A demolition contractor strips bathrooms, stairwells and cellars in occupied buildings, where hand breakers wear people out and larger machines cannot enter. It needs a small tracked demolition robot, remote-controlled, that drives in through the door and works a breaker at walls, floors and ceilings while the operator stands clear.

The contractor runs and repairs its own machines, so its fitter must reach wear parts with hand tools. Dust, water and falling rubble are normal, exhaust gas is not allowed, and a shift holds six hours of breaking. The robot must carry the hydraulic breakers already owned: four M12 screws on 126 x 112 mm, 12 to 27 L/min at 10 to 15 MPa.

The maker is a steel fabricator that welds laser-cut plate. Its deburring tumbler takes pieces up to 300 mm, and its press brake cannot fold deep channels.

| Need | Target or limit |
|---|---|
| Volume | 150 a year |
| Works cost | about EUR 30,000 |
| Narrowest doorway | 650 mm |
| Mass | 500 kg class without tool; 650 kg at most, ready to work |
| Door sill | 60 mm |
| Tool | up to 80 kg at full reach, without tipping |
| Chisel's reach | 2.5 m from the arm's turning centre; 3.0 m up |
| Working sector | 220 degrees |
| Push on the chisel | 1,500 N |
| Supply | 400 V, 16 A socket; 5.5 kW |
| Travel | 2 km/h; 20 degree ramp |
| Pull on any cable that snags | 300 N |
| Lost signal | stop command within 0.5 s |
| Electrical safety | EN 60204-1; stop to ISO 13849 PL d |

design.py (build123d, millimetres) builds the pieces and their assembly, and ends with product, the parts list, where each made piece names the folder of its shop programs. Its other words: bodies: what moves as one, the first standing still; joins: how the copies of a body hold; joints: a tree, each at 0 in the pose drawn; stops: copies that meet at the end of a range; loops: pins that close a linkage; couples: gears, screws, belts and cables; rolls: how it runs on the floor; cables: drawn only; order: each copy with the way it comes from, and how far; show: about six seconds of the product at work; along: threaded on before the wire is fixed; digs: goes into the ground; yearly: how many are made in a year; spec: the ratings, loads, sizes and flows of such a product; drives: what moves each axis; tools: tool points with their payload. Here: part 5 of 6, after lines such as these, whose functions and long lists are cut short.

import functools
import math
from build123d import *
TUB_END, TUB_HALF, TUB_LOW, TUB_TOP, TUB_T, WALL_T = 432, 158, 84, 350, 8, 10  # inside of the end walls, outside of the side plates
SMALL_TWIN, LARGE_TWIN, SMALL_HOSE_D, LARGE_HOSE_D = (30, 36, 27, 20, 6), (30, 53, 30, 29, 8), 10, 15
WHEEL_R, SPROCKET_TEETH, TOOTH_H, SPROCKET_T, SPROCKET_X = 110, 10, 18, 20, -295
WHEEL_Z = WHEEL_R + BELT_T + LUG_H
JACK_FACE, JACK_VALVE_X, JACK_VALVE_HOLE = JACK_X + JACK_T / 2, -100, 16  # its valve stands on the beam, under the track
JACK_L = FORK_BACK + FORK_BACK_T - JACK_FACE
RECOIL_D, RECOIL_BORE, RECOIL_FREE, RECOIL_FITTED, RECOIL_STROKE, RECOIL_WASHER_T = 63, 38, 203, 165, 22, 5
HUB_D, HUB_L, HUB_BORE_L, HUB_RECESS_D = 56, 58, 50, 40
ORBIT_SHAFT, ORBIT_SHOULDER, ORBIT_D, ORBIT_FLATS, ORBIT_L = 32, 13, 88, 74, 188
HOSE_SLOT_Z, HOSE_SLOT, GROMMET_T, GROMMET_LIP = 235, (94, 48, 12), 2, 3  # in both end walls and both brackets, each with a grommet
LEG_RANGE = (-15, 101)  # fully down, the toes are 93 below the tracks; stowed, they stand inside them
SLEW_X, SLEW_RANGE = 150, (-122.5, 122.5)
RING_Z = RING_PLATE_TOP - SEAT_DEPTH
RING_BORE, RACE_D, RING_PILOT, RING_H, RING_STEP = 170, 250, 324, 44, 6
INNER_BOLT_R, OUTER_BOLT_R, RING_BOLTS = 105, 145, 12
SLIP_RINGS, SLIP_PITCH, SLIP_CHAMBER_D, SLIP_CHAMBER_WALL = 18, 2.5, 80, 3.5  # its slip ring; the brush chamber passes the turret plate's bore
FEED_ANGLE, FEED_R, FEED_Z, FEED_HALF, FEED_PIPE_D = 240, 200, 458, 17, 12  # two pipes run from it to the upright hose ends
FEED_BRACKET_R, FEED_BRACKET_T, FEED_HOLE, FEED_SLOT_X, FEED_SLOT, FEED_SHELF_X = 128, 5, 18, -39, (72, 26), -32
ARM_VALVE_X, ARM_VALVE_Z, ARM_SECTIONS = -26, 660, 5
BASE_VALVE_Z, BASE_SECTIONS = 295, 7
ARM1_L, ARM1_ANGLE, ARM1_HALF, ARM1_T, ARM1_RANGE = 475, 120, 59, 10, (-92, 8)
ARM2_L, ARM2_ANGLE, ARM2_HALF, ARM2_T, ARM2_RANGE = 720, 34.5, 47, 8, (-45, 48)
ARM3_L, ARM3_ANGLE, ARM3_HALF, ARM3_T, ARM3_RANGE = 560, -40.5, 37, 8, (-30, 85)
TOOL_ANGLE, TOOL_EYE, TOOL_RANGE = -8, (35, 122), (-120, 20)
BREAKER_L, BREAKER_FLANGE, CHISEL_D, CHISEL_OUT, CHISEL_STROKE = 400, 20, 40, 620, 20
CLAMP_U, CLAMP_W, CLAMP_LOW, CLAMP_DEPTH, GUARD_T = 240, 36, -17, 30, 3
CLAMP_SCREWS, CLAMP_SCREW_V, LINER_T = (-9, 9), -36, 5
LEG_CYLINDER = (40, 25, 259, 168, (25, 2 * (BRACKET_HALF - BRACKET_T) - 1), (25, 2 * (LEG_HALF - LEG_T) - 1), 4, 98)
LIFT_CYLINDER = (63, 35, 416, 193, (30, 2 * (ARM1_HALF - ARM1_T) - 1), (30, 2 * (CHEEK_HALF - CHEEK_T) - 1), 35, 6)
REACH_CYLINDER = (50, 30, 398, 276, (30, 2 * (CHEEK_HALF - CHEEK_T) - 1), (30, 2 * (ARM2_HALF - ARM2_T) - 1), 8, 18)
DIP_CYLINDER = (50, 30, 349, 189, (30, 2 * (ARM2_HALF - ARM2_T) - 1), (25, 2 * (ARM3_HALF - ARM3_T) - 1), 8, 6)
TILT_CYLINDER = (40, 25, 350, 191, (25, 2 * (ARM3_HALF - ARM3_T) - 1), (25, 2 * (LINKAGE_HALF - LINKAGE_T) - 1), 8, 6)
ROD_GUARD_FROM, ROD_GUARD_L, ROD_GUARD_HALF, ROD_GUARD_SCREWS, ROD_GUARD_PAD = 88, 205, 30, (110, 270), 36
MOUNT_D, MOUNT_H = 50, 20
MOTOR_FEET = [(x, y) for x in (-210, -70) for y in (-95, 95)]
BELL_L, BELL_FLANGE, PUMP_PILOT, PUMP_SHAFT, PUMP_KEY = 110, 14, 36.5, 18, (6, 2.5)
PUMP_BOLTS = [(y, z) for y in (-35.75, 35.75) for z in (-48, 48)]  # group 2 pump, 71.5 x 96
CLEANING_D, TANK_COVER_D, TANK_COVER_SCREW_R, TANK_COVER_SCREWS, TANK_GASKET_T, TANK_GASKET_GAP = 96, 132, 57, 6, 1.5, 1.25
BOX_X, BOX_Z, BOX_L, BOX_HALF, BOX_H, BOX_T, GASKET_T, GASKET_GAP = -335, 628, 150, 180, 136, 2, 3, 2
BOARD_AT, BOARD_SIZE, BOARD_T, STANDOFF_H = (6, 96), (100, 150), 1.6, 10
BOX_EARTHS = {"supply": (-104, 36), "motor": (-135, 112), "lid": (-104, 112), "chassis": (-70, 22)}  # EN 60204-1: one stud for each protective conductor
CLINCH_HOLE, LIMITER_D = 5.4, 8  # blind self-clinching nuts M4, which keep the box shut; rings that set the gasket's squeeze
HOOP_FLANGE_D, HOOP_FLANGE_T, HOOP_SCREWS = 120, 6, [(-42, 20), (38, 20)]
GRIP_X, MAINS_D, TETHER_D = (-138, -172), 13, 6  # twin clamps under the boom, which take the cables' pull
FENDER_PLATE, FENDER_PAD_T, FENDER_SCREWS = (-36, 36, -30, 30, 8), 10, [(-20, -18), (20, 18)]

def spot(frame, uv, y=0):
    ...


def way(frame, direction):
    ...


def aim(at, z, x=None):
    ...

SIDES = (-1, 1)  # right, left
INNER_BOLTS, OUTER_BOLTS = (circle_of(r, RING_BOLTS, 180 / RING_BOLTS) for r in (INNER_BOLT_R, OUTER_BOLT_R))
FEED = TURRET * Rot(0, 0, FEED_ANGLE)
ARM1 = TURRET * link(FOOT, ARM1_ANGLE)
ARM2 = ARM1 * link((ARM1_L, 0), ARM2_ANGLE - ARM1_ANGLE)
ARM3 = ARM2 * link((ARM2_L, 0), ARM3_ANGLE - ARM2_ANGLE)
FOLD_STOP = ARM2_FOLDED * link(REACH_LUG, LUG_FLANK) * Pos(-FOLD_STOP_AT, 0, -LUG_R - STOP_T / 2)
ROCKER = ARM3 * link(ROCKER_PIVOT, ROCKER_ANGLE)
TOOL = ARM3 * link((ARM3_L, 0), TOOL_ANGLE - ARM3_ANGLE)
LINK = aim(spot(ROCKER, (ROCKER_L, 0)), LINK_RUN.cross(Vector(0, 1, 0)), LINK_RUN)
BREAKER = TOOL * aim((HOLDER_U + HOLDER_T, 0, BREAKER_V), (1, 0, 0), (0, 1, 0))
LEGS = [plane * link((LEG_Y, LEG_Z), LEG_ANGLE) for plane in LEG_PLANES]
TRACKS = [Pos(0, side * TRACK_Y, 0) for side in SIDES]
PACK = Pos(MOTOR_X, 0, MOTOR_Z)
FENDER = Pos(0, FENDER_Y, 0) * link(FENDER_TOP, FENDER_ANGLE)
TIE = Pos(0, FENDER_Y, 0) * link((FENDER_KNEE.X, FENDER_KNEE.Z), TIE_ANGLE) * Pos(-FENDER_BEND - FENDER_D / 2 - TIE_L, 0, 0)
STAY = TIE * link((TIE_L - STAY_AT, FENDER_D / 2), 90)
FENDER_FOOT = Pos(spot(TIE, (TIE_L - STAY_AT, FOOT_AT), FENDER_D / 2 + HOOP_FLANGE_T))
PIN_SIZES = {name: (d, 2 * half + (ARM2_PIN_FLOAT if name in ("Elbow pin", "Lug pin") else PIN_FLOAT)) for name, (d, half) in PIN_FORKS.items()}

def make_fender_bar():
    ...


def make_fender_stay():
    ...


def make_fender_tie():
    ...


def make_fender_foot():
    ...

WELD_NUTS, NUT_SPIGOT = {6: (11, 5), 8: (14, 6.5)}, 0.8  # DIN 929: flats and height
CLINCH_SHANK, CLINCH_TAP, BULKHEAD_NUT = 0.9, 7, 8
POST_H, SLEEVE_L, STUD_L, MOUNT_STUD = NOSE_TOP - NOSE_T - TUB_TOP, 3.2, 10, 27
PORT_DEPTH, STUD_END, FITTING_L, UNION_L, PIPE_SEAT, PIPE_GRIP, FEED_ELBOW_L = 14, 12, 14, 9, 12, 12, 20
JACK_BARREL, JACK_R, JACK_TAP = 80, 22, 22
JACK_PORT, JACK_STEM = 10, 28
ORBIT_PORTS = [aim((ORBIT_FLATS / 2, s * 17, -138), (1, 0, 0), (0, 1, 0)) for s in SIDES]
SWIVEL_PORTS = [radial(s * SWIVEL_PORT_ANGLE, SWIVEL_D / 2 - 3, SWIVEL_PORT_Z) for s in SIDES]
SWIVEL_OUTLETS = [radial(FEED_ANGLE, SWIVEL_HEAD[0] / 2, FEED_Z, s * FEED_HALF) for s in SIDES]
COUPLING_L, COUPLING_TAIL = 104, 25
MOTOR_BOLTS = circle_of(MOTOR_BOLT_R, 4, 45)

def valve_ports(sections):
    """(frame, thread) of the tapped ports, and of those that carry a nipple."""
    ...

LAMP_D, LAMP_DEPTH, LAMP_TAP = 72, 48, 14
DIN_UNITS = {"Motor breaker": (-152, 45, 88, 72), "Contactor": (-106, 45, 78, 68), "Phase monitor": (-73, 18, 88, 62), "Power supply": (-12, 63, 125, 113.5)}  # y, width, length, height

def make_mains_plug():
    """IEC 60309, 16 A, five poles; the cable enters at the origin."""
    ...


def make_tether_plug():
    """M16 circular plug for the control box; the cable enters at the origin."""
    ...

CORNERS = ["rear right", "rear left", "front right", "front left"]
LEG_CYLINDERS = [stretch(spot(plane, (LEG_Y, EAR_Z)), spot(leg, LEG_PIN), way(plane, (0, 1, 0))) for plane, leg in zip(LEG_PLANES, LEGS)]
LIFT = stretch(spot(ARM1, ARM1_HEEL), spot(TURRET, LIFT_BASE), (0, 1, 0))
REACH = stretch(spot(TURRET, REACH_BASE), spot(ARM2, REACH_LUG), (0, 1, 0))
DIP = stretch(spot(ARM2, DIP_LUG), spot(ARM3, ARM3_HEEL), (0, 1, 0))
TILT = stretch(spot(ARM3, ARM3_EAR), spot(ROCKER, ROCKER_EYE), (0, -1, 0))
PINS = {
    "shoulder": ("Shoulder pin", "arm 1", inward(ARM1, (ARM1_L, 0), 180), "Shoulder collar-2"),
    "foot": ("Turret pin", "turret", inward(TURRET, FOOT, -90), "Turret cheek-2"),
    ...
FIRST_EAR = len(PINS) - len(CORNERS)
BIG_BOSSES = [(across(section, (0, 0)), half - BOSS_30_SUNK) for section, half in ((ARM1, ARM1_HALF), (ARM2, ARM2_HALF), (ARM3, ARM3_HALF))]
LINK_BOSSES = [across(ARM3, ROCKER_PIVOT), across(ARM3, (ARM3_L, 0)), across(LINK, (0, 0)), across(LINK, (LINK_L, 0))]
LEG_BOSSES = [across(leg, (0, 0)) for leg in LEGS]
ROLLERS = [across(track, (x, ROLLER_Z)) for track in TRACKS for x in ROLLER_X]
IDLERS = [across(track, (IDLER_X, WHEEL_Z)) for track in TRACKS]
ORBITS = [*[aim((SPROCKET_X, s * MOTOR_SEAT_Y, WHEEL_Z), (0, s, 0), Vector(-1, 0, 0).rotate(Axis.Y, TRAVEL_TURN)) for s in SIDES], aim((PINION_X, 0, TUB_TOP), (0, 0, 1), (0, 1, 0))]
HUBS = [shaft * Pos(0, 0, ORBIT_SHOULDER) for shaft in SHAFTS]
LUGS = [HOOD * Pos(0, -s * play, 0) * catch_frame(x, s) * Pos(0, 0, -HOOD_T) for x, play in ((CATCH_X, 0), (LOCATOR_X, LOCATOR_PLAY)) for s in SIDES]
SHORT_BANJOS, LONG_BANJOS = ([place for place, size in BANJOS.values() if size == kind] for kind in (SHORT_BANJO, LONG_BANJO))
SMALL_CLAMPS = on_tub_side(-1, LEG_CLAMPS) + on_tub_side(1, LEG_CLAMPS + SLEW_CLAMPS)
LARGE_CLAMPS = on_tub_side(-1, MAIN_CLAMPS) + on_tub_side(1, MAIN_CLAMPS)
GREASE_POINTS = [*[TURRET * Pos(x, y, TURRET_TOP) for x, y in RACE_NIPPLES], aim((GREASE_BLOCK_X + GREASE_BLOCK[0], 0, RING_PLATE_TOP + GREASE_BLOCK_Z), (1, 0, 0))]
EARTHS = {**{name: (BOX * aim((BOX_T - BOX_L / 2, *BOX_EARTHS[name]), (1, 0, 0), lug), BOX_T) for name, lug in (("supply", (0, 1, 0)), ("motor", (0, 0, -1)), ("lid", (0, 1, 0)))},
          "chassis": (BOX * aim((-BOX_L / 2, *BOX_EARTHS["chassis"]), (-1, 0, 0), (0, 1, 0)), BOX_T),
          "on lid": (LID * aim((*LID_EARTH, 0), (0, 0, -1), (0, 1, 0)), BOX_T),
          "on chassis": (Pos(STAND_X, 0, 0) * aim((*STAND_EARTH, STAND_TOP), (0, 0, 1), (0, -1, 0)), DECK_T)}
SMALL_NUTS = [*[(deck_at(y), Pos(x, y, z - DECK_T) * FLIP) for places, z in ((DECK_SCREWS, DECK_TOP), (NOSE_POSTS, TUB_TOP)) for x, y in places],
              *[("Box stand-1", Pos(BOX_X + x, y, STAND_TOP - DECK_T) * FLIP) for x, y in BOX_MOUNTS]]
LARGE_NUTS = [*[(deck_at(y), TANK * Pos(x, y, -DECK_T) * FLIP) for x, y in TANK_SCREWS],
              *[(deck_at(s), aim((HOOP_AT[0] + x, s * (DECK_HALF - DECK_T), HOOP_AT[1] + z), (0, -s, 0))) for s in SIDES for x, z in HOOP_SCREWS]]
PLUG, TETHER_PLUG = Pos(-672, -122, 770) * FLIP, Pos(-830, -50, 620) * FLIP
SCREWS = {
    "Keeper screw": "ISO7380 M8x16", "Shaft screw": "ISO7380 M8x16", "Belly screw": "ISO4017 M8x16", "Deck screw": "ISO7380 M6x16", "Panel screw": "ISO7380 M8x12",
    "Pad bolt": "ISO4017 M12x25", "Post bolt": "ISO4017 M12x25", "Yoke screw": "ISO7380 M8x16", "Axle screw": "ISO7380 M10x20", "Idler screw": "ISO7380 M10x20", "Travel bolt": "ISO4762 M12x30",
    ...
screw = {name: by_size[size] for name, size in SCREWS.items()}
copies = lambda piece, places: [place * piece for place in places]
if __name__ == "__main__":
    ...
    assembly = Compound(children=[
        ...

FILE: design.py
        FENDER * make_fender_bar(),  # Fender bar-1
        TIE * make_fender_tie(),  # Fender tie-1
        STAY * make_fender_stay(),  # Fender stay-1
        FENDER_FOOT * Pos(0, -HOOP_FLANGE_T / 2, 0) * make_fender_foot(),  # Fender foot-1
        *copies(screw["Fender screw"], [FENDER_FOOT * aim((x, -HOOP_FLANGE_T, z), (0, -1, 0)) for x, z in FENDER_SCREWS]),  # Fender screw
        PLUG * make_mains_plug(),  # Mains plug-1
        TETHER_PLUG * make_tether_plug(),  # Tether plug-1
    ])


# ================================================================ the product
YELLOW, GREY, BLACK, ZINC = "#f4bd1c paint", "#8797a3 paint", "#26282a paint", "zinc steel"
S355, S235 = "structural steel S355", "mild steel S235"
RUBBER = "black rubber"


def made(material, finish, *names):
    return {name: {"folder": name.lower().replace(" ", "_"), "material": material, "finish": finish} for name in names}


def bought(name, finish, grams, material="steel", threads=()):
    return {"bought": name, "finish": finish, "material": material, "grams": grams, **({"threads": list(threads)} if threads else {})}


def xyz(v):
    return [round(c, 3) + 0.0 for c in v]


def thread(male, d, pitch, start, end):
    return {"male": male, "d": d, "pitch": pitch, "from": list(start), "to": list(end)}


def port_thread(male, d, frame, start, end):
    return thread(male, d, 1.5, *[xyz((frame * Pos(0, 0, z)).position) for z in (start, end)])


def valve_threads(sections):
    tapped, nipples = valve_ports(sections)
    return [*[port_thread(False, d, at, 0, -PORT_DEPTH) for at, d in tapped], *[port_thread(True, d, at, FITTING_L - UNION_L, FITTING_L) for at, d in nipples]]


def stud_fitting(name, d, grams):
    return bought(f"{name}, M{d} x 1.5", ZINC, grams, threads=[port_thread(True, d, Pos(), 0, -STUD_END)])


def cylinder(name, size, finish, grams, threads=()):
    """Barrel and rod of one bought cylinder."""
    label = f"double-acting hydraulic cylinder {size[0]}/{size[1]} x {size[3]}, 21 MPa, with bushed eyes, seals and load-holding valve"
    return {f"{name} barrel": bought(label, finish, grams[0], threads=threads), f"{name} rod": bought(label, "chrome", grams[1])}


ORBITAL = "orbital hydraulic motor 160 cm3, SAE A flange, 32 mm keyed shaft on roller bearings, with counterbalance valve and spring-applied brake 400 N m"
RING = "four-point ball slewing ring 170 x 348, module 4, 85 teeth, sealed, greased from above"
SWIVEL = f"rotary union, two passages DN 10, 25 MPa, with slip ring {SLIP_RINGS} x 5 A 24 V"
MOTOR = "three-phase induction motor 5.5 kW 400 V 11 A 2900 rpm, IEC 112 B35, with winding thermistor"
GEAR_PUMP = "gear pump group 2, 8 cm3, 22 L/min at 18 MPa, with elbows"
HAMMER = "hydraulic breaker: percussion cylinder with piston, control valve and accumulator, 12 to 27 L/min at 10 to 15 MPa, set to 11 MPa, with 40 mm long moil point"

PIECES = {
    **made(S355, GREY, "Tub side", "Rear wall", "Front wall", "Belly rail", "Ring plate", "Hood lug", "Belly plate", "Beam floor", "Fork guide", "Fork side", "Fork back", "Jack plate", "Beam pad",
           "Bracket plate", "Bracket back", "Bracket neck", "Bracket flange", "Leg boss", "Fender foot", "Fender pad", "Belly hatch", "Motor seat", "Seat post", "Slew block", "Ear lock"),
    **made(S235, GREY, "Right deck", "Left deck", "Box stand", "Deck plate", "Grille panel", "Track beam", "Bracket top", "Drain pipe", "Grease block"),
    **made(S235, BLACK, "Roller yoke", "Rod guard", "Hose clamp", "Hoop", "Hoop flange", "Boom pad", "Tank floor", "Tank back", "Tank front", "Tank lid", "Tank stub", "Tank cover"),
    **made(S235, "steel", "Tank baffle"),
    **made(S355, BLACK, "Holder cheek", "Holder plate", "Fender bar", "Fender tie", "Fender stay", "Hose guard"),
    **made(S355, YELLOW, "Leg sole", "Leg collar", "Turret plate", "Turret cheek", "Slew stop", "First arm side", "First arm back", "First arm front", "First arm boss",
           "Second arm side", "Second arm top", "Second arm bottom", "Second arm boss", "Coupling plate", "Third arm side", "Third arm back", "Third arm front", "Third arm boss",
           "Link boss", "Rocker", "Link web", "Valve cover", "Raise stop", "Fold stop", "Tail block", "Shelf rib", "Pin lock", "Shoulder collar", "Elbow doubler"),
    **made(S235, YELLOW, "Leg", "Valve shelf", "Coupling guard", "Skirt rim", "Turret skirt", "Feed bracket"),
    **made(S355, "#dd8418 paint", "Lamp guard"),
    **made(S355, ZINC, "Cable boom"),
    **made(S235, ZINC, "Keeper", "Shoulder keeper", "Axle spacer", "Long pipe", "Short pipe", "Feed pipe"),
    **made("wear steel 450 HB", "#858d94 paint", "Sprocket"),
    **made("alloy steel 42CrMo4", "#858d94 paint", "Sprocket hub"),
    **made("steel C45", "blackened steel", "Roller", "Idler", "Wheel axle"),
    **made("alloy steel 42CrMo4", ZINC, *PIN_SIZES),
    **made("alloy steel 42CrMo4", "blackened steel", "Pinion"),
    **made("steel DC01", "#c9ccce paint", "Box body", "Box end", "Box ledge", "Box lid"),
    **made("foam", RUBBER, "Lid gasket"),
    **made("rubber NBR", RUBBER, "Tank gasket"),
    **made("FR4", "green", "Control board"),
    **made("HDPE", "#f4bd1c plastic", "Hood"),
    **made("ASA", "#f4bd1c plastic", "Front cover"),

    **{name: {"bought": size} for name, size in SCREWS.items()},
    "Mount nut": {"bought": "ISO7040 M10"},
    "Bell nut": {"bought": "ISO4032 M12"},
    "Earth nut": {"bought": "ISO4032 M6"},
    "Earth lock nut": {"bought": "ISO7040 M6"},
    "Standoff": {"bought": f"STANDOFF M3x{STANDOFF_H}"},
    "Bearing inner ring": {"bought": "BEARING 6204"},
    "Bearing outer ring": {"bought": "BEARING 6204"},
    "Shoulder bush": bought("flanged bush ISO 4379 F, 40 x 44 x 40, flange 48 x 2", "bronze", 98, "bronze"),
    "Large bush": bought("flanged bush ISO 4379 F, 30 x 34 x 30, flange 38 x 2", "bronze", 58, "bronze"),
    "Small bush": bought("flanged bush ISO 4379 F, 25 x 28 x 25, flange 31 x 1.5", "bronze", 30, "bronze"),
    "Track adjuster": bought("grease track adjuster 32 x 35", ZINC, 2500,
                             threads=[thread(False, 12, 1.75, (0, 0, 0), (0, 0, JACK_TAP)), thread(False, 12, 1.75, (0, 0, JACK_L), (0, 0, JACK_L - JACK_TAP)),
                                      thread(False, 10, 1, *[(JACK_R - depth, 0, JACK_VALVE_X - JACK_FACE) for depth in (0, JACK_PORT + 2)])]),
    "Adjuster valve": bought("fill and release valve M10 x 1 for track adjusters, with swivelling grease nipple", ZINC, 65, threads=[thread(True, 10, 1, (0, 0, 0), (0, 0, -JACK_PORT))]),
    "Recoil spring": bought(f"compression die spring ISO 10243, heavy, {RECOIL_D} x {RECOIL_BORE}, free length {RECOIL_FREE}, 198 N/mm", "#b5271f paint", 1900, "spring steel"),
    "Recoil washer": bought(f"hardened washer DIN 6340, 13 x 35 x {RECOIL_WASHER_T}", ZINC, 33),
    "Lifting ring": bought("weld-on folding lifting ring EN 1677-1, 1.1 t", YELLOW, 330, S355),
    "Cable clamp": bought(f"twin clamp DIN 3015-3, group 2, for {MAINS_D} and {TETHER_D} mm, with cover plate", "black plastic", 55, "PA6"),
    **{f"{size} weld nut": bought(f"hexagon weld nut DIN 929 M{d}", GREY, grams, threads=[thread(False, d, pitch, (0, 0, -NUT_SPIGOT), (0, 0, WELD_NUTS[d][1]))])
       for size, d, pitch, grams in (("Small", 6, 1, 3), ("Large", 8, 1.25, 6))},
    "Blind nut": bought("blind self-clinching nut M4", ZINC, 1.5, threads=[thread(False, 4, 0.7, (0, 0, -CLINCH_SHANK), (0, 0, CLINCH_TAP))]),
    "Coupling nut": bought("bulkhead nut M20 x 1.5", ZINC, 20, threads=[thread(False, 20, 1.5, (0, 0, 0), (0, 0, BULKHEAD_NUT))]),
    "Breaker washer": bought("wedge-lock washer pair DIN 25201-4, M12", ZINC, 3),
    "Lid spacer": bought(f"spacer ring 4.3 x {LIMITER_D} x {GASKET_GAP}", ZINC, 0.6),
    "Drain cap": bought("blanking cap with cutting ring ISO 8434-1, 22L", ZINC, 150),
    "Grommet": bought(f"open grommet for a {HOSE_SLOT[0]} x {HOSE_SLOT[1]} opening in {WALL_T} mm plate", RUBBER, 12, "rubber NBR"),
    "Pipe grommet": bought(f"open grommet {FEED_PIPE_D} x {FEED_HOLE} for {FEED_BRACKET_T} mm plate", RUBBER, 2, "rubber NBR"),
    "Turret seal": bought("V-ring VL 325, free bore 292, stretched onto its seat", RUBBER, 40, "rubber NBR"),
    "Clamp liner": bought(f"self-adhesive rubber lining strip {CLAMP_W} x {LINER_T}", RUBBER, 28, "rubber NBR"),
    "Small clamp": bought(f"twin clamp DIN 3015-3, group 1, for {SMALL_HOSE_D} mm, with cover plate", "black plastic", 35, "PA6"),
    "Large clamp": bought(f"twin clamp DIN 3015-3, group 2, for {LARGE_HOSE_D} mm, with cover plate", "black plastic", 50, "PA6"),
    "Grease nipple": bought("flush grease nipple DIN 3405 M6", ZINC, 2, threads=[thread(True, 6, 1, (0, 0, 0), (0, 0, -5))]),
    "Cover post": bought(f"hexagon spacer M6 x {POST_H}", ZINC, 85, threads=[thread(True, 6, 1, (0, 0, 0), (0, 0, -STUD_L)), thread(False, 6, 1, (0, 0, POST_H), (0, 0, POST_H - 14))]),
    "Cover sleeve": bought(f"flanged compression limiter for M6, {SLEEVE_L} long", ZINC, 2),
    "Earth washer": bought("toothed lock washer DIN 6797 A 6.4", ZINC, 0.3),
    "Earth lug": bought("ring cable lug DIN 46237, 6 - 2.5, tinned", "tin", 1.5, "copper"),
    "Hood screw": bought(f"wing screw M6 x {STUD_L} with locking patch", "black plastic", 12, threads=[thread(True, 6, 1, (0, 0, 0), (0, 0, -STUD_L))]),
    "Motor mount": bought(f"anti-vibration mount {MOUNT_D} x {MOUNT_H}, M10", RUBBER, 120, threads=[thread(True, 10, 1.5, (0, 0, MOUNT_H), (0, 0, MOUNT_H + MOUNT_STUD)), thread(False, 10, 1.5, (0, 0, 0), (0, 0, 15))]),
    "Box mount": bought("anti-vibration mount 20 x 15, M6", RUBBER, 15, threads=[thread(True, 6, 1, (0, 0, 15), (0, 0, 15 + STUD_L)), thread(False, 6, 1, (0, 0, 0), (0, 0, 9))]),
    "Track": bought("rubber track 130 x 72 x 27 with steel cords and cores", "#3b3d3f rubber", 15000, "rubber"),
    "Orbital motor": bought(ORBITAL, BLACK, 7200, threads=[port_thread(False, 14, at, 0, -PORT_DEPTH) for at in ORBIT_PORTS]),
    "Orbital shaft": bought(ORBITAL, "steel", 1350, threads=[thread(False, 8, 1.25, (0, 0, ORBIT_SHOULDER + HUB_BORE_L - 0.5), (0, 0, ORBIT_SHOULDER + HUB_BORE_L - 18.5))]),
    "Inner race": bought(RING, "blackened steel", 8300),
    "Outer race": bought(RING, "blackened steel", 12200, threads=[thread(False, 10, 1.5, (x, y, RING_H), (x, y, RING_H - 26)) for x, y in OUTER_BOLTS]),
    **cylinder("Leg", LEG_CYLINDER, "#b3bec5 paint", (2200, 1600)),
    **cylinder("Lift", LIFT_CYLINDER, GREY, (6500, 3900)),
    **cylinder("Reach", REACH_CYLINDER, "#4a5157 paint", (4800, 2800)),
    **cylinder("Dip", DIP_CYLINDER, "#6f7d88 paint", (4200, 2300)),
    **cylinder("Tilt", TILT_CYLINDER, "#4a5157 paint", (3000, 1900), [thread(False, 6, 1, (ROD_GUARD_PAD, 0, z), (ROD_GUARD_PAD - 10, 0, z)) for z in ROD_GUARD_SCREWS]),
    "Breaker": bought(HAMMER, YELLOW, 35000),
    "Chisel": bought(HAMMER, "blackened steel", 5600),
    "Quick coupling": bought("flat-face bulkhead coupling ISO 16028, size 10, M20 x 1.5", ZINC, 380,
                             threads=[port_thread(True, 20, Pos(), *span) for span in ((0, -COUPLING_TAIL), (COUPLING_L - UNION_L, COUPLING_L))]),
    "Hose end": bought("crimp hose fitting DKOS 12S, M20 x 1.5", ZINC, 95, threads=[thread(False, 20, 1.5, (0, 0, -UNION_L), (0, 0, 0))]),
    "Small hose end": bought("crimp hose fitting DKOL 8L, M14 x 1.5", ZINC, 35, threads=[thread(False, 14, 1.5, (0, 0, -UNION_L), (0, 0, 0))]),
    "Short banjo": stud_fitting("crimp banjo fitting DN 5, 25 MPa, with sealing rings and hollow screw", 14, 80),
    "Long banjo": stud_fitting("crimp banjo fitting DN 5, 25 MPa, with sealing rings, hollow screw and 24 mm port extension", 14, 125),
    "Large banjo": stud_fitting("crimp banjo fitting DN 10, 25 MPa, with sealing rings and hollow screw", 16, 170),
    "Pipe fitting": stud_fitting("straight stud fitting with cutting ring ISO 8434-1, 10L", 14, 48),
    "Feed fitting": stud_fitting("straight stud fitting with cutting ring ISO 8434-1, 12L", 16, 62),
    "Feed elbow": bought("reducing elbow with cutting ring ISO 8434-1, 12L to 12S", ZINC, 105, threads=[port_thread(True, 20, Pos(), FEED_ELBOW_L - UNION_L, FEED_ELBOW_L)]),
    "Swivel housing": bought(SWIVEL, ZINC, 1450, threads=[port_thread(True, 20, at, FITTING_L - UNION_L, FITTING_L) for at in SWIVEL_PORTS]),
    "Swivel spindle": bought(SWIVEL, ZINC, 2130, threads=[port_thread(False, 16, at, 0, -PORT_DEPTH) for at in SWIVEL_OUTLETS]),
    "Motor": bought(MOTOR, "#5d6b78 paint", 27000, "aluminium"),
    "Motor rotor": bought(MOTOR, "steel", 10000),
    "Jaw coupling": bought("elastic jaw coupling size 28, keyed bores 28 and 18", "aluminium", 550, "aluminium"),
    "Bell housing": bought("bell housing FF215 to group 2 pump", "aluminium", 1800, "aluminium", [thread(False, 8, 1.25, (BELL_L, y, z), (BELL_L - 13, y, z)) for y, z in PUMP_BOLTS]),
    "Pump": bought(GEAR_PUMP, "aluminium", 3000, "aluminium"),
    "Pump shaft": bought(GEAR_PUMP, "steel", 450),
    "Arm valve": bought("open-centre proportional valve, 5 sections, breaker port relief 12 MPa, coils 24 V 0.7 A", "#34383b paint", 6500, threads=valve_threads(ARM_SECTIONS)),
    "Chassis valve": bought("open-centre proportional valve, 7 sections with 18 MPa relief, carry-over and slew port reliefs 11 MPa, coils 24 V 0.7 A", "#34383b paint", 9000,
                            threads=valve_threads(BASE_SECTIONS)),
    "Oil cooler": bought("air oil cooler 2.5 kW with pusher fan 24 V 60 W", "#34383b paint", 4500, "aluminium"),
    "Return filter": bought("tank-top return filter 10 um, 40 L/min, with bypass and flange seal", "aluminium", 700, "aluminium"),
    "Filler cap": bought("filler cap with air filter, M24 x 1.5", "black plastic", 60, "PA6", [thread(True, 24, 1.5, (0, 0, 0), (0, 0, -12))]),
    "Oil sensor": bought("oil level and temperature switch 24 V, M20 x 1.5", "brass", 160, "brass", [thread(True, 20, 1.5, (0, 0, 0), (0, 0, -10))]),
    "Work lamp": bought("LED work lamp 24 V 12 W", "black plastic", 260, "aluminium", [thread(False, 8, 1.25, (0, 0, 0), (0, 0, LAMP_TAP))]),
    "Gland": bought("cable gland M20 x 1.5", "black plastic", 10, "PA6", [thread(True, 20, 1.5, (0, 0, 0), (0, 0, -8))]),
    "Gland nut": bought("gland lock nut M20 x 1.5", "brass", 6, "brass", [thread(False, 20, 1.5, (0, 0, 0), (0, 0, 4))]),
    "DIN rail": bought("top-hat rail EN 60715, 35 x 7.5", ZINC, 60),
    "Motor breaker": bought("motor-protective circuit breaker 400 V, 9 to 14 A, with overload release", "grey plastic", 280, "PA6"),
    "Contactor": bought("contactor 400 V 18 A AC-3, coil 24 V 5 W", "grey plastic", 380, "PA6"),
    "Phase monitor": bought("phase sequence and thermistor relay 400 V", "grey plastic", 90, "PA6"),
    "Power supply": bought("DIN rail power supply 400 V to 24 V 10 A, fused", "aluminium", 1000, "aluminium"),
    "Switch knob": bought("knob of main switch, 22 mm", "black plastic", 20, "PA6", [thread(True, 22, 1, (0, 0, 0), (0, 0, -16))]),
    "Main switch": bought("main switch 400 V 20 A, three poles", "grey plastic", 70, "PA6", [thread(False, 22, 1, (0, 0, 0), (0, 0, -16))]),
    "Stop button": bought("emergency stop mushroom head 40 mm, latching", "#d8262e plastic", 35, "PA6", [thread(True, 22, 1, (0, 0, 0), (0, 0, -16))]),
    "Stop contacts": bought("emergency stop switch, 2 NC contacts 24 V 10 A", "grey plastic", 40, "PA6", [thread(False, 22, 1, (0, 0, 0), (0, 0, -16))]),
    "Radio receiver": bought("radio remote receiver 24 V 2 W, ISO 13849 PL d, with two monitored stop relays 8 A, cable input, serial output, antenna and foot gasket", "#8d949a plastic", 260, "PC"),
    "Mains plug": bought("plug IEC 60309, 400 V 16 A, five poles", "white plastic", 160, "PA6"),
    "Tether plug": bought("circular plug M16, four poles, keyed", "black plastic", 30, "PA6"),
}


def n(name, *numbers):
    return [f"{name}-{k}" for k in numbers]


def upto(name, last, first=1):
    return n(name, *range(first, last + 1))


def nth(name, k, each):
    """The k-th set of copies, counted from 0."""
    return upto(name, each * (k + 1), each * k + 1)


# ---------------------------------------------------------------- bodies
def pin_copies(key):
    """Pin, grease nipple, keeper and keeper screw."""
    keys = list(PINS)
    k, kind = keys.index(key), PINS[key][0]
    return [f"{kind}-{sum(PINS[other][0] == kind for other in keys[:k + 1])}", f"Grease nipple-{k + 1}", f"Keeper-{k}" if k else "Shoulder keeper-1", f"Keeper screw-{k + 1}"]


def shaft_end(k):
    return [f"Keeper-{len(PINS) + k}", f"Shaft screw-{k + 1}"]


SLEW_NIPPLES = upto("Grease nipple", len(PINS) + len(GREASE_POINTS), len(PINS) + 1)
TRACK_SIDES = ("right", "left")
WHEELS = [*[f"{side} {end} roller" for side in TRACK_SIDES for end in ("rear", "front")], *[f"{side} idler" for side in TRACK_SIDES]]
WHEEL_COPIES = upto("Roller", 4) + upto("Idler", 2)
ARM_CYLINDERS = {"lift": (LIFT, LIFT_CYLINDER, "arm 1", "turret"), "reach": (REACH, REACH_CYLINDER, "turret", "arm 2"),
                 "dip": (DIP, DIP_CYLINDER, "arm 2", "arm 3"), "tilt": (TILT, TILT_CYLINDER, "arm 3", "rocker")}
CYLINDERS = {**{name: (*c, f"{name.title()} barrel-1", f"{name.title()} rod-1") for name, c in ARM_CYLINDERS.items()},
             **{c: (LEG_CYLINDERS[k], LEG_CYLINDER, "chassis", f"{c} leg", f"Leg barrel-{k + 1}", f"Leg rod-{k + 1}") for k, c in enumerate(CORNERS)}}

BODIES = {
    "chassis": [],  # with the idlers' forks, which slide when the tracks are tensioned or the springs give, and the tracks, which run round
    **{f"{side} sprocket": [f"Sprocket-{k + 1}", f"Sprocket hub-{k + 1}", f"Orbital shaft-{k + 1}", *shaft_end(k)] for k, side in enumerate(TRACK_SIDES)},
    **{name: [WHEEL_COPIES[k], *nth("Bearing outer ring", k, 2)] for k, name in enumerate(WHEELS)},
    **{f"{c} leg": [f"Leg-{k + 1}", f"Leg sole-{k + 1}", *nth("Leg collar", k, 2)] for k, c in enumerate(CORNERS)},
    "pump shaft": ["Motor rotor-1", "Jaw coupling-1", "Pump shaft-1"],
    "pinion": ["Pinion-1", "Orbital shaft-3", *shaft_end(2)],
    "turret": ["Outer race-1", *upto("Turret screw", RING_BOLTS), "Turret plate-1", *upto("Turret cheek", 2), "Slew stop-1", "Valve shelf-1", *upto("Shelf rib", 2), "Arm valve-1", *upto("Valve screw", 2),
               "Valve cover-1", *upto("Cover screw", 2), "Lamp guard-1", "Work lamp-1", "Lamp screw-1", "Skirt rim-1", "Turret skirt-1", "Turret seal-1", *SLEW_NIPPLES[:2],
               "Swivel spindle-1", "Feed bracket-1", "Hose guard-1", *upto("Hose end", 8, 5), *upto("Small hose end", 8),
               *[copy for name in ("Swivel screw", "Feed fitting", "Feed pipe", "Pipe grommet", "Feed elbow", "Large banjo") for copy in upto(name, 2)]],
    "arm 1": [*upto("First arm side", 2), "First arm back-1", "First arm front-1", "First arm boss-1", *nth("Large bush", 0, 2), "Raise stop-1", "Fold stop-1", *upto("Shoulder collar", 2)],
    "arm 2": [*upto("Second arm side", 2), "Second arm top-1", "Second arm bottom-1", "Second arm boss-1", *upto("Shoulder bush", 2), "Coupling guard-1", "Coupling plate-1",
              *upto("Quick coupling", 2), *upto("Coupling nut", 2), *upto("Hose end", 4), "Hose clamp-1", "Clamp liner-1", *upto("Clamp screw", 2), *upto("Tail block", 2),
              *upto("Elbow doubler", 2), "Lifting ring-1"],
    "arm 3": [*upto("Third arm side", 2), "Third arm back-1", "Third arm front-1", "Third arm boss-1", *nth("Large bush", 1, 2), *upto("Link boss", 2), *upto("Small bush", 4)],
    "rocker": upto("Rocker", 2),
    "link": ["Link web-1", *n("Link boss", 3, 4), *upto("Small bush", 8, 5)],
    "tool": [*upto("Holder cheek", 2), "Holder plate-1", "Breaker-1", *upto("Breaker washer", 4), *upto("Breaker screw", 4)],
    "chisel": ["Chisel-1"],
    "mains plug": ["Mains plug-1"],
    "tether plug": ["Tether plug-1"],
    **{f"{name} barrel": [c[4]] for name, c in CYLINDERS.items()},
    **{f"{name} rod": [c[5]] for name, c in CYLINDERS.items()},
}
BODIES["tilt barrel"] += ["Rod guard-1", *upto("Guard screw", 2)]
LOCK_COPIES = upto("Pin lock", FIRST_EAR) + upto("Ear lock", len(CORNERS))
for lock_copy, (key, (_, body, *_)) in zip(LOCK_COPIES, PINS.items()):
    BODIES[body] += [*pin_copies(key), lock_copy]


# ---------------------------------------------------------------- joints; a positive angle raises an arm section or a leg
def hinge(name, on, at, axis, span=None, moves=None, **more):
    return {"name": name, "type": "hinge", "on": on, "moves": moves or name, "at": xyz(at), "axis": xyz(axis), **({"range": list(span)} if span else {}), **more}


PITCH = (0, -1, 0)
BARREL_SWINGS, LEG_BARREL_SWING = {"lift": (-8, 2), "reach": (-18, 100), "dip": (-7, 2), "tilt": (-5, 4)}, (-111, 14)


def cylinder_joints(name):
    (base, eye), size, on, *_ = CYLINDERS[name]
    slack = size[2] - (eye.position - base.position).length
    return [hinge(f"{name} barrel", on, base.position, way(base, (0, 1, 0)), BARREL_SWINGS.get(name, LEG_BARREL_SWING)),
            {"name": f"{name} stroke", "type": "slide", "on": f"{name} barrel", "moves": f"{name} rod", "at": xyz(eye.position), "axis": xyz(way(eye, (0, 0, 1))),
             "range": [round(slack, 2), round(slack + size[3], 2)]}]


JOINTS = [
    *[hinge(f"{side} track", "chassis", TRACKS[k].position + (SPROCKET_X, 0, WHEEL_Z), (0, 1, 0), moves=f"{side} sprocket") for k, side in enumerate(TRACK_SIDES)],
    *[hinge(name, "chassis", wheel.position, (0, 1, 0)) for name, wheel in zip(WHEELS, ROLLERS + IDLERS)],
    *[hinge(f"{c} leg", "chassis", leg.position, way(leg, PITCH), LEG_RANGE) for c, leg in zip(CORNERS, LEGS)],
    hinge("pump shaft", "chassis", PACK.position, (1, 0, 0)),
    hinge("slew", "chassis", (SLEW_X, 0, RING_Z + RING_H / 2), (0, 0, 1), SLEW_RANGE, moves="turret"),
    hinge("pinion", "chassis", HUBS[2].position, (0, 0, 1)),
    # The reach cylinder stands on the turret, so its stroke ties these two ranges together: the further arm 1 leans forward, the less arm 2 can fold
    # Where it has stroke left, the two stops end arm 2's swing; if the lift cylinder then pushes on, the reach cylinder's load-holding valve gives way at 21 MPa.
    hinge("arm 1", "turret", ARM1.position, PITCH, ARM1_RANGE, after={"arm 2": 40}),
    hinge("arm 2", "arm 1", ARM2.position, PITCH, ARM2_RANGE, after={"arm 1": 2, "arm 3": 45}),
    hinge("arm 3", "arm 2", ARM3.position, PITCH, ARM3_RANGE),
    hinge("tool tilt", "arm 3", TOOL.position, PITCH, TOOL_RANGE, moves="tool", after={"arm 3": 40}),
    hinge("rocker", "arm 3", ROCKER.position, PITCH, (-80, 16)),
    hinge("link", "rocker", LINK.position, PITCH, (-60, 60)),
    {"name": "chisel", "type": "slide", "on": "tool", "moves": "chisel", "at": xyz(BREAKER.position), "axis": xyz(way(BREAKER, (0, 0, 1))), "range": [0, CHISEL_STROKE]},
    *[{"name": name, "type": "ball", "on": "chassis", "moves": name, "at": xyz(plug.position), "axis": [0, 0, 1], "slack": True} for name, plug in (("mains plug", PLUG), ("tether plug", TETHER_PLUG))],
    *[joint for name in CYLINDERS for joint in cylinder_joints(name)],
]
LOOPS = [{"between": ["link", "tool"], "at": xyz(spot(TOOL, TOOL_EYE)), "axis": [0, 1, 0]},
         *[{"between": [f"{name} rod", c[3]], "at": xyz(c[0][1].position), "axis": xyz(way(c[0][1], (0, 1, 0)))} for name, c in CYLINDERS.items()]]


def drive(joint, by, rated, peak, speed, **more):
    return {"joint": joint, "by": list(by), "rated": rated, "peak": peak, "speed": speed, "brake": True, **more}


# Rated at 15 MPa and peak at the 18 MPa relief (slew: 9 and 11), on each cylinder's working side and its lever in mid-range, which halves toward the ends
# With an 80 kg tool in the worst pose the cylinders need 13 MPa (lift), 11 (reach), 9 (dip) and 6 (tilt).
# Steady breaking takes 22 L/min at 11 MPa and 1 MPa of losses: 5.2 kW at the motor's shaft. Higher pressures last only for a cylinder's stroke.
DRIVES = [
    *[drive(f"{side} track", (f"Orbital motor-{k + 1}", f"Orbital shaft-{k + 1}"), 300, 380, 345) for k, side in enumerate(TRACK_SIDES)],
    *[drive(f"{c} leg", CYLINDERS[c][4:], 1500, 1800, 28) for c in CORNERS],
    drive("slew", ("Orbital motor-3", "Orbital shaft-3"), 900, 1100, 35),
    drive("arm 1", CYLINDERS["lift"][4:], 3900, 4700, 25),
    drive("arm 2", CYLINDERS["reach"][4:], 4000, 4800, 30, **{"with": "arm 1"}),
    drive("arm 3", CYLINDERS["dip"][4:], 2500, 3500, 35),
    drive("tool tilt", CYLINDERS["tilt"][4:], 1400, 1700, 50),
    drive("chisel", ("Breaker-1", "Chisel-1"), 3000, 5000, 1000, brake=False),
    drive("pump shaft", ("Motor-1", "Motor rotor-1"), 18, 45, 17400, brake=False),
]

# ---------------------------------------------------------------- order of assembly; welds are MAG seams, and weld nuts are tacked on
JOINS = []
X, Y, Z = Vector(1, 0, 0), Vector(0, 1, 0), Vector(0, 0, 1)


def put(copies, toward=None, travel=0, **more):
    step = {"put": [copies] if isinstance(copies, str) else list(copies), **more}
    return {**step, "from": xyz(Vector(toward).normalized()), "travel": travel} if toward is not None else step


def fix(how, copy, onto, toward=None, travel=0, **more):
    """A step that also joins the copy to each of the others."""
    JOINS.extend([copy, other, how] for other in ([onto] if isinstance(onto, str) else onto))
    return put(copy, toward, travel, **more)


weld, press = functools.partial(fix, "weld"), functools.partial(fix, "press")


def group(name, *steps):
    return {"group": name, "steps": list(steps)}


def bushes(name, k, boss_copy, frame):
    return [press(bush, boss_copy, way(frame, (0, 0, s)), 40) for bush, s in zip(nth(name, k, 2), SIDES)]


def pin_locks(*forks):
    """Welds on the locks that these copies carry."""
    return [weld(copy, fork, way(frame, -Z), 20) for copy, (_, _, frame, fork) in zip(LOCK_COPIES, PINS.values()) if fork in forks]


def pin_steps(key):
    kind, _, frame, _ = PINS[key]
    pin_copy, nipple, keeper_copy, screw_copy = pin_copies(key)
    out = way(frame, (0, 0, 1))
    return [put(pin_copy, -out, PIN_SIZES[kind][1] + 10), put(nipple, -out, 15), put(keeper_copy, out, 30), put(screw_copy, out, 30)]


def earth_steps(name, *beyond):
    """The first nut fixes the stud between two toothed washers; the lock nut holds only the lug."""
    k, out = list(EARTHS).index(name), way(EARTHS[name][0], Z)
    under_head, under_nut = nth("Earth washer", k, 2)
    return [put(under_head, -out, 10), put(f"Earth screw-{k + 1}", path=[xyz(out * -35), *beyond]),
            *[put(copy, out, 20) for copy in (under_nut, *[f"Earth {part}-{k + 1}" for part in ("nut", "lug", "lock nut")])]]

def wheel_group(k):
    steps = [put(WHEEL_COPIES[k]), put(f"Wheel axle-{k + 1}", Y, 90)]
    for inner, outer, spacer, s in zip(*[nth(name, k, 2) for name in ("Bearing inner ring", "Bearing outer ring", "Axle spacer")], SIDES):
        JOINS.extend([[inner, f"Wheel axle-{k + 1}", "press"], [outer, WHEEL_COPIES[k], "press"]])
        steps += [put([inner, outer], Y * s, 45), put(spacer, Y * s, 30)]
    return group(WHEELS[k], *steps)


def track_steps(k):
    s, side = SIDES[k], TRACK_SIDES[k]
    one = lambda name: f"{name}-{k + 1}"
    beam, rollers = one("Track beam"), (2 * k, 2 * k + 1)
    axle_screws = lambda name, j: [put(copy, Y * t, 40) for copy, t in zip(nth(name, j, 2), SIDES)]
    return [
        group(f"{side} drive wheel", put(one("Sprocket hub")), weld(one("Sprocket"), one("Sprocket hub"), Y * s, 40)),
        *[wheel_group(j) for j in (*rollers, 4 + k)],
        group(f"{side} fork", put(one("Fork back")), *[weld(copy, one("Fork back"), Y * t, 30) for copy, t in zip(nth("Fork side", k, 2), SIDES)],
              put(one("Recoil spring"), -X, 80), put(one("Track adjuster"), -X, 200), put(one("Recoil washer"), X, 30), put(one("Recoil screw"), X, 30),  # a press holds the spring meanwhile
              put(f"@{WHEELS[4 + k]}", X, 250), *axle_screws("Idler screw", k)),
        group(f"{side} track frame", put(beam), weld(one("Fork guide"), beam, -Z, 100), weld(one("Jack plate"), beam, -Z, 100), weld(one("Motor seat"), [beam, one("Jack plate")], -Z, 100),
              weld(one("Beam floor"), beam, -Z, 30), weld(one("Beam pad"), beam, Y * -s, 30), *[weld(copy, one("Motor seat"), Y * -s, 30) for copy in nth("Seat post", k, 2)],
              put(f"@{side} fork", X, 320), put(one("Jack screw"), -X, 110), put(one("Adjuster valve"), Z, 50),
              put(nth("Roller yoke", k, 2), -Z, 30), put(nth("Yoke screw", k, 4), -Z, 70),
              *[step for j in rollers for step in (put(f"@{WHEELS[j]}", -Z, 90), *axle_screws("Axle screw", j))],
              put(f"@{side} drive wheel", -X, 220), put([one("Orbital motor"), one("Orbital shaft")], Y * -s, 110), put(nth("Travel bolt", k, 2), Y * -s, 60),
              *[put(copy, Y * s, 30) for copy in shaft_end(k)]),
        put(f"@{side} track frame", Y * s, 200), put(nth("Pad bolt", k, 4), path=[[0, -s * 60, 0], [0, 0, -160]]),
        put(nth("Post bolt", k, 2), path=[[0, -s * 60, 0], [-35, 0, 0], [0, 0, -200]]),
        put(one("Track"), in_place="wound"),  # an endless band that is levered over the wheels while the idler is drawn back
    ]


def outrigger_steps(e):
    out, plates, end = X * SIDES[e], [f"Bracket back-{e + 1}", f"Bracket plate-{e + 1}"], ("rear", "front")[e]
    neck, legs, grommets = f"Bracket neck-{e + 1}", (2 * e, 2 * e + 1), nth("Grommet", e, 2)
    steps = [put(plates[0]), *[weld(f"Leg boss-{k + 1}", plates[0], out, 30) for k in legs], weld(plates[1], [f"Leg boss-{k + 1}" for k in legs], out, 40),
             weld(neck, plates[0], -out, 30), weld(f"Bracket flange-{e + 1}", neck, -out, 30), weld(f"Bracket top-{e + 1}", plates, Z, 80), *pin_locks(*plates),
             fix("snap", grommets[0], plates[0], path=[xyz(out * 25), [0, 0, -100]])]
    aside = []
    for k in legs:
        leg, c = f"Leg-{k + 1}", CORNERS[k]
        aside.append(group(f"{c} leg", put(leg), weld(f"Leg sole-{k + 1}", leg, way(LEGS[k], -Z), 150),
                           *[weld(collar, leg, way(LEGS[k], Y * s), 20) for collar, s in zip(nth("Leg collar", k, 2), SIDES)], *pin_locks(leg, *nth("Leg collar", k, 2))))
        steps += [*bushes("Small bush", 4 + k, f"Leg boss-{k + 1}", LEG_BOSSES[k]), put(CYLINDERS[c][4:], Z, 120), *pin_steps(f"{c} ear"),
                  put(f"@{c} leg", way(LEGS[k], (1, 0, 0)), 450), *pin_steps(f"{c} pivot"), *pin_steps(f"{c} toe")]
    return [*aside, group(f"{end} outriggers", *steps), put(f"@{end} outriggers", out, 100), put(nth("Flange bolt", e, 4), path=[xyz(out * -60), [0, 0, -200]]),
            fix("snap", grommets[1], f"{end.title()} wall-1", path=[xyz(out * -25), [0, 0, -200]])]


def travel_pipe_steps():
    """The pipes are put loosely into the motors' fittings, and the valve is lowered onto them; then the union nuts drive their cutting rings in."""
    pipes, out = [f"{kind} pipe-{k}" for k in (1, 2) for kind in ("Long", "Short")], way(ORBITS[0], X)
    JOINS.extend([pipe, fitting, "crimp"] for pipe, fitting in zip(pipes, nth("Pipe fitting", 1, 4)))
    return [put(upto("Pipe fitting", 4), path=[xyz(out * 40), [0, 0, -200]]),
            *[fix("crimp", pipes[k], f"Pipe fitting-{k + 1}", path=[xyz(out * 14), [0, 0, 300]]) for k in (1, 3)],
            *[fix("crimp", pipes[k], f"Pipe fitting-{k + 1}", path=[xyz(out * 12.5), [0, 30 * s, 0], [0, 0, 300]]) for k, s in zip((0, 2), (1, -1))],
            group("chassis valve", put("Chassis valve-1"), put(nth("Pipe fitting", 1, 4), -Z, 20), put(upto("Short banjo", len(SHORT_BANJOS), 4), -Z, 20)),
            put("@chassis valve", path=[[0, 0, 14], [270, 0, 0], [0, 0, -340]])]


def clamp_steps(size, places):
    return [put(f"{size} {part}-{k + 1}", way(place, Z), 50) for k, place in enumerate(places) for part in ("clamp", "clamp screw")]


def feed_steps(k):
    out, pipe = way(FEED, X), f"Feed pipe-{k}"
    return [fix("snap", f"Pipe grommet-{k}", "Feed bracket-1", out, 20), fix("crimp", pipe, f"Feed fitting-{k}", out, 150),
            fix("crimp", f"Feed elbow-{k}", pipe, out, 30), put(f"Hose end-{k + 4}", Z, 20)]


def arm_group(name, bosses, webs):
    """Bosses and cross plates are welded to the right side plate; the left one closes the box."""
    right, left = upto(f"{name} side", 2)
    inside = [*bosses, *webs]
    return [put(right), *[weld(copy, right, Y, 40) for copy in inside], weld(left, inside, Y, 40), *pin_locks(left)]


ORDER = [
    put("Tub side-1"), weld("Rear wall-1", "Tub side-1", -X, 40), weld("Front wall-1", "Tub side-1", X, 40), weld("Tub side-2", ["Rear wall-1", "Front wall-1"], Y, 40),
    *[weld(f"Belly rail-{k}", f"Tub side-{k}", -Z, 40) for k in (1, 2)], weld("Ring plate-1", ["Tub side-1", "Tub side-2", "Front wall-1"], Z, 40),
    weld("Slew block-1", "Ring plate-1", Z, 30), weld("Grease block-1", "Ring plate-1", Z, 30), weld("Drain pipe-1", "Rear wall-1", -X, 50),
    weld("Right deck-1", ["Tub side-1", "Rear wall-1"], -Y, 120), weld("Left deck-1", ["Tub side-2", "Rear wall-1"], Y, 120), weld("Box stand-1", ["Right deck-1", "Left deck-1"], Z, 120),
    *[weld(f"Hood lug-{k + 1}", ("Right deck-1", "Left deck-1")[k % 2], Z, 30) for k in range(4)], weld("Fender pad-1", "Right deck-1", Y, 50),
    *[weld(f"{size} weld nut-{k + 1}", sheet, way(place, Z), 20) for size, nuts in (("Small", SMALL_NUTS), ("Large", LARGE_NUTS)) for k, (sheet, place) in enumerate(nuts)],
    *earth_steps("on chassis"),
    *outrigger_steps(0), *outrigger_steps(1), *track_steps(0), *track_steps(1),

    *travel_pipe_steps(), put(n("Valve screw", 3, 4), path=[[290, 0, 0], [0, 0, -260]]),
    put(n("Short banjo", 1, 3), path=[[0, 0, -14], [30, 0, 0], [0, 0, -220]]), put("Short banjo-2", -Z, 230), put(upto("Long banjo", len(LONG_BANJOS)), -Z, 230),
    put(["Large banjo-3", *upto("Hose end", 11, 9)], path=[[200, 0, 0], [0, 0, -320]]),
    *clamp_steps("Small", SMALL_CLAMPS), *clamp_steps("Large", LARGE_CLAMPS),
    put("Oil cooler-1", path=[[150, 0, 0], [0, 0, 300]]), put(upto("Cooler screw", 4), X, 30),
    group("tank", put("Tank floor-1"), weld("Tank back-1", "Tank floor-1", Z, 30), weld("Tank front-1", ["Tank floor-1", "Tank back-1"], Z, 260),
          weld("Tank stub-1", "Tank front-1", X, 30), weld("Tank stub-2", "Tank floor-1", -Z, 30), weld("Tank baffle-1", ["Tank floor-1", "Tank back-1"], Z, 260),
          weld("Tank lid-1", ["Tank back-1", "Tank front-1"], Z, 30)),
    put("@tank", path=[[12, 0, 0], [0, 0, 300]]), put(upto("Tank screw", 4), Z, 100),
    fix("crimp", "Drain cap-1", "Drain pipe-1", -X, 30),  # its union nut drives a cutting ring into the tube, and unscrews again
    put("Tank gasket-1", Z, 20), put("Tank cover-1", Z, 20), put(upto("Cleaning screw", TANK_COVER_SCREWS), Z, 30),
    put("Return filter-1", Z, 170), put(upto("Filter screw", 2), Z, 60), put("Filler cap-1", Z, 30), put("Oil sensor-1", Z, 150),

    put(["Orbital motor-3", "Orbital shaft-3"], -Z, 340), put(upto("Slew bolt", 2), -Z, 300),
    put(["Inner race-1", "Outer race-1"], Z, 100), put(upto("Ring screw", RING_BOLTS), Z, 70), put("Pinion-1", Z, 80), put(shaft_end(2)[0], Z, 30), put(shaft_end(2)[1], Z, 30),

    *[group(f"{side} box end", put(f"Box end-{k + 1}"), *[press(copy, f"Box end-{k + 1}", -Z, 20) for copy in n("Blind nut", k + 3, k + 5)]) for k, side in enumerate(TRACK_SIDES)],
    group("box", put("Box body-1"), *[press(copy, "Box body-1", -Z, 20) for copy in (*upto("Standoff", 6), *upto("Blind nut", 2))],
          *[{**weld(f"Box end-{k + 1}", "Box body-1", Y * s, 40), "put": [f"@{TRACK_SIDES[k]} box end"]} for k, s in enumerate(SIDES)],
          *[weld(copy, "Box body-1", Z, 20) for copy in upto("Box ledge", 2)],
          put(upto("Gland", 4), -Z, 20), *[put(copy, path=[[0, 0, 20], [15, (1 if k < 2 else -1) * 30, 0], [0, 0, 130]]) for k, copy in enumerate(upto("Gland nut", 4))],
          *[step for name in BOX_EARTHS for step in earth_steps(name, [0, 0, 140])],
          put("Switch knob-1", -X, 30), put("Main switch-1", path=[[25, 0, 0], [0, 0, 120]]),
          put("DIN rail-1", path=[[0, 0, 20], [0, 30, 0], [0, 0, 130]]), put(upto("Rail screw", 2), Z, 150)),
    put(upto("Box mount", 4), Z, 30), put("@box", Z, 60), put(upto("Box screw", 4), Z, 150),
    put("Control board-1", path=[[0, 0, 10], [0, -20, 0], [0, 0, 130]]), put(upto("Board screw", 6), Z, 150),
    fix("snap", "Motor breaker-1", "DIN rail-1", path=[[0, 0, 12], [0, 22, 0], [0, 0, 140]]),
    *[fix("snap", f"{name}-1", "DIN rail-1", Z, 150) for name in list(DIN_UNITS)[1:]], put(upto("Lid spacer", 4), Z, 20),
    group("lid", put("Box lid-1"), *[press(copy, "Box lid-1", -Z, 20) for copy in n("Blind nut", 7, 8)], *earth_steps("on lid"),
          put("Stop button-1", Z, 30), put("Stop contacts-1", -Z, 30), put(n("Gland", 5, 6), Z, 20), put(n("Gland nut", 5, 6), -Z, 20),
          put("Radio receiver-1", Z, 20), put(upto("Radio screw", 2), Z, 40), fix("glue", "Lid gasket-1", "Box lid-1", -Z, 50)),
    put("@lid", Z, 60), put(upto("Lid screw", 4), Z, 20),

    put("Deck plate-1", Z, 60), put(upto("Deck screw", 4), Z, 30), put(SLEW_NIPPLES[2], X, 15),
    put(upto("Cover post", 4), Z, 30), put("Front cover-1", X, 420), put(upto("Cover sleeve", 4), Z, 20), put(upto("Post screw", 4), Z, 30),
    group("turret", put("Turret plate-1"), weld("Skirt rim-1", "Turret plate-1", Z, 20), weld("Turret skirt-1", "Skirt rim-1", Z, 20),
          *[weld(copy, "Turret plate-1", Z, 30) for copy in (*upto("Turret cheek", 2), "Valve shelf-1")], weld("Slew stop-1", "Turret plate-1", -Z, 30),
          *[weld(copy, ["Turret cheek-1", "Valve shelf-1"], -Y, 40) for copy in upto("Shelf rib", 2)], *pin_locks("Turret cheek-2"),
          weld("Feed bracket-1", "Turret plate-1", Z, 30), weld("Hose guard-1", "Valve shelf-1", -Y, 30), press("Turret seal-1", "Skirt rim-1", -Z, 70)),
    put("@turret", Z, 150), put(upto("Turret screw", RING_BOLTS), Z, 130), put(SLEW_NIPPLES[:2], Z, 15),
    group("rotary union", put(["Swivel housing-1", "Swivel spindle-1"]), put(upto("Feed fitting", 2), way(FEED, X), 20)),
    put("@rotary union", Z, 280), put(upto("Swivel screw", 2), Z, 40), *feed_steps(1), *feed_steps(2),
    *[put(f"Hose end-{k + 12}", path=[xyz(way(at, Z) * 12), [0, 0, -300]]) for k, at in enumerate(SWIVEL_PORTS)],
    group("power pack", put(["Motor-1", "Motor rotor-1"]), put("Jaw coupling-1", X, 60), put("Bell housing-1", X, 120), put(upto("Bell screw", 4), X, 120),
          *[put(f"Bell nut-{k + 1}", path=[[-15, 0, 0], xyz((0, y / 2, z / 2))]) for k, (y, z) in enumerate(MOTOR_BOLTS)],
          put(["Pump-1", "Pump shaft-1"], X, 70), put(upto("Pump screw", 4), X, 110), put(upto("Motor mount", 4), -Z, 40),
          *[put(f"Mount nut-{k + 1}", path=[[0, 0, 14], [0, y / 2, 0]]) for k, (_, y) in enumerate(MOTOR_FEET)], put("Belly plate-1", -Z, 30), put(upto("Mount screw", 4), -Z, 30)),
    put("@power pack", -Z, 400), put(upto("Belly screw", 4), -Z, 30),
    put(upto("Belly hatch", 2), -Z, 30), put(upto("Belly screw", 12, 5), -Z, 30),  # once the hoses are on
    put("Grille panel-1", Z, 280), put(upto("Panel screw", 4), -X, 30),
    # For service the cable clamps are opened, the hoop folds back about its rear screws until its stops meet the decks, and the hood lifts off.
    put("Hood-1", path=[[0, 0, 200], [-15, 0, 0], [0, 0, 200]]), *[put(f"Hood screw-{k + 1}", way(LUGS[k], Z), 30) for k in (0, 1)],

    group("first arm", *arm_group("First arm", ["First arm boss-1"], ["Raise stop-1", "First arm back-1", "First arm front-1"]),
          *[weld(f"Shoulder collar-{k + 1}", f"First arm side-{k + 1}", Y * s, 20) for k, s in enumerate(SIDES)], *pin_locks("Shoulder collar-2"),
          weld("Fold stop-1", upto("First arm side", 2), way(ARM1 * FOLD_STOP, Z), 30), *bushes("Large bush", 0, "First arm boss-1", BIG_BOSSES[0][0]),
          put(CYLINDERS["lift"][4:], (-1, 0, 0.3), 120), *pin_steps("lift base")),
    put("@first arm", Z, 200), *pin_steps("foot"), *pin_steps("lift rod"),
    group("second arm", *arm_group("Second arm", ["Second arm boss-1"], ["Second arm top-1"]), weld("Second arm bottom-1", [*upto("Second arm side", 2), "Second arm top-1"], way(ARM2, -Z), 160),
          *[weld(f"Elbow doubler-{k + 1}", f"Second arm side-{k + 1}", Y * s, 20) for k, s in enumerate(SIDES)], *pin_locks("Elbow doubler-2"),
          *[weld(f"Tail block-{k}", [f"Second arm side-{k}", "Second arm boss-1"], way(ARM2, -X), 50) for k in (1, 2)], weld("Lifting ring-1", "Second arm side-2", Y, 30),
          weld("Coupling plate-1", "Elbow doubler-1", -Y, 30), weld("Coupling guard-1", [*upto("Second arm side", 2), "Coupling plate-1"], way(ARM2, Z), 30),
          *bushes("Shoulder bush", 0, "Second arm boss-1", BIG_BOSSES[1][0])),
    put("@second arm", way(ARM2, X), 150), *pin_steps("shoulder"),
    put(CYLINDERS["reach"][4:], (1, 0, 0.1), 130), *pin_steps("reach base"), *pin_steps("reach rod"),
    group("third arm", *arm_group("Third arm", ["Third arm boss-1", *upto("Link boss", 2)], ["Third arm back-1", "Third arm front-1"]),
          *bushes("Large bush", 1, "Third arm boss-1", BIG_BOSSES[2][0]), *[step for k in (0, 1) for step in bushes("Small bush", k, f"Link boss-{k + 1}", LINK_BOSSES[k])]),
    put("@third arm", way(ARM2, X), 200), *pin_steps("elbow"),
    put(CYLINDERS["dip"][4:], path=[xyz(way(ARM2, (-25, 0, -40))), xyz(way(ARM2, (0, 0, -90)))]), *pin_steps("dip base"), *pin_steps("dip rod"),
    put(CYLINDERS["tilt"][4:], way(ARM3, Z), 120), *pin_steps("tilt base"), put("Rod guard-1", way(TILT[0], X), 80), put(upto("Guard screw", 2), way(TILT[0], X), 30),
    group("link", put("Link web-1"), *[weld(f"Link boss-{k + 1}", "Link web-1", Y, 80) for k in (2, 3)], *[step for k in (2, 3) for step in bushes("Small bush", k, f"Link boss-{k + 1}", LINK_BOSSES[k])]),
    group("left rocker", put("Rocker-2"), *pin_locks("Rocker-2")),
    put("Rocker-1", -Y, 40), put("@left rocker", Y, 40), *pin_steps("rocker"), *pin_steps("tilt rod"), put("@link", (0.6, 0, 0.8), 120), *pin_steps("link top"),
    group("tool holder", put("Holder plate-1"), *[weld(copy, "Holder plate-1", way(TOOL, -X), 30) for copy in upto("Holder cheek", 2)], *pin_locks("Holder cheek-2")),
    put("@tool holder", way(TOOL, X), 160), *pin_steps("wrist"), *pin_steps("link end"),
    put(["Breaker-1", "Chisel-1"], way(TOOL, X), 50), put(upto("Breaker washer", 4), way(TOOL, X), 50), put(upto("Breaker screw", 4), way(TOOL, X), 50),
    put(upto("Quick coupling", 2), way(ARM2, X), 50), put(upto("Coupling nut", 2), way(ARM2, -X), 30), put(upto("Hose end", 2), way(ARM2, -X), 30), put(n("Hose end", 3, 4), way(ARM2, X), 30),
    group("hose clamp", put("Hose clamp-1"), fix("glue", "Clamp liner-1", "Hose clamp-1", Y, 50)), put("@hose clamp", -Y, 40), put(upto("Clamp screw", 2), -Y, 30),

    put("Arm valve-1", -Y, 90), put(upto("Valve screw", 2), -Y, 80), put(upto("Large banjo", 2), -X, 20), put([*upto("Small hose end", 8), *n("Hose end", 7, 8)], -Z, 20),
    group("valve cover", put("Valve cover-1"), weld("Lamp guard-1", "Valve cover-1", X, 30), put("Work lamp-1", path=[[20, 0, 0], [0, 100, 0]]), put("Lamp screw-1", -X, 25)),
    put("@valve cover", Z, 170), put(upto("Cover screw", 2), Z, 30),
    group("hoop", put("Hoop-1"), *[weld(f"Hoop flange-{k + 1}", "Hoop-1", Y * -s, 30) for k, s in enumerate(SIDES)], weld("Boom pad-1", "Hoop-1", Z, 30)),
    put("@hoop", Z, 600), *[put([*nth("Hoop screw", k, 2), f"Hoop stop-{k + 1}"], Y * s, 30) for k, s in enumerate(SIDES)],
    group("boom", put("Cable boom-1"), put(upto("Cable clamp", 2), -Z, 30), put(upto("Grip screw", 2), -Z, 50)), put("@boom", Z, 30), put(upto("Boom screw", 2), Z, 30),
    group("fender", put("Fender foot-1"), weld("Fender stay-1", "Fender foot-1", -Y, 30), weld("Fender tie-1", "Fender stay-1", -Y, 30), weld("Fender bar-1", "Fender tie-1", -Y, 30)),
    put("@fender", -Y, 60), put(upto("Fender screw", 2), -Y, 30), put(["Mains plug-1", "Tether plug-1"], -Z, 100),
]


def port(body, frame, at, out):
    return [[body, xyz((frame * Pos(*at)).position), xyz(way(frame, out))]]


def via(body, *points):
    return [[body, list(point)] for point in points]


def cable(d, *parts, finish=RUBBER):
    """From port to port; it runs into the last one."""
    *through, (body, at, out) = [point for part in parts for point in part]
    return {"d": d, "finish": finish, "through": [*through, [body, at, xyz(-Vector(out))]]}
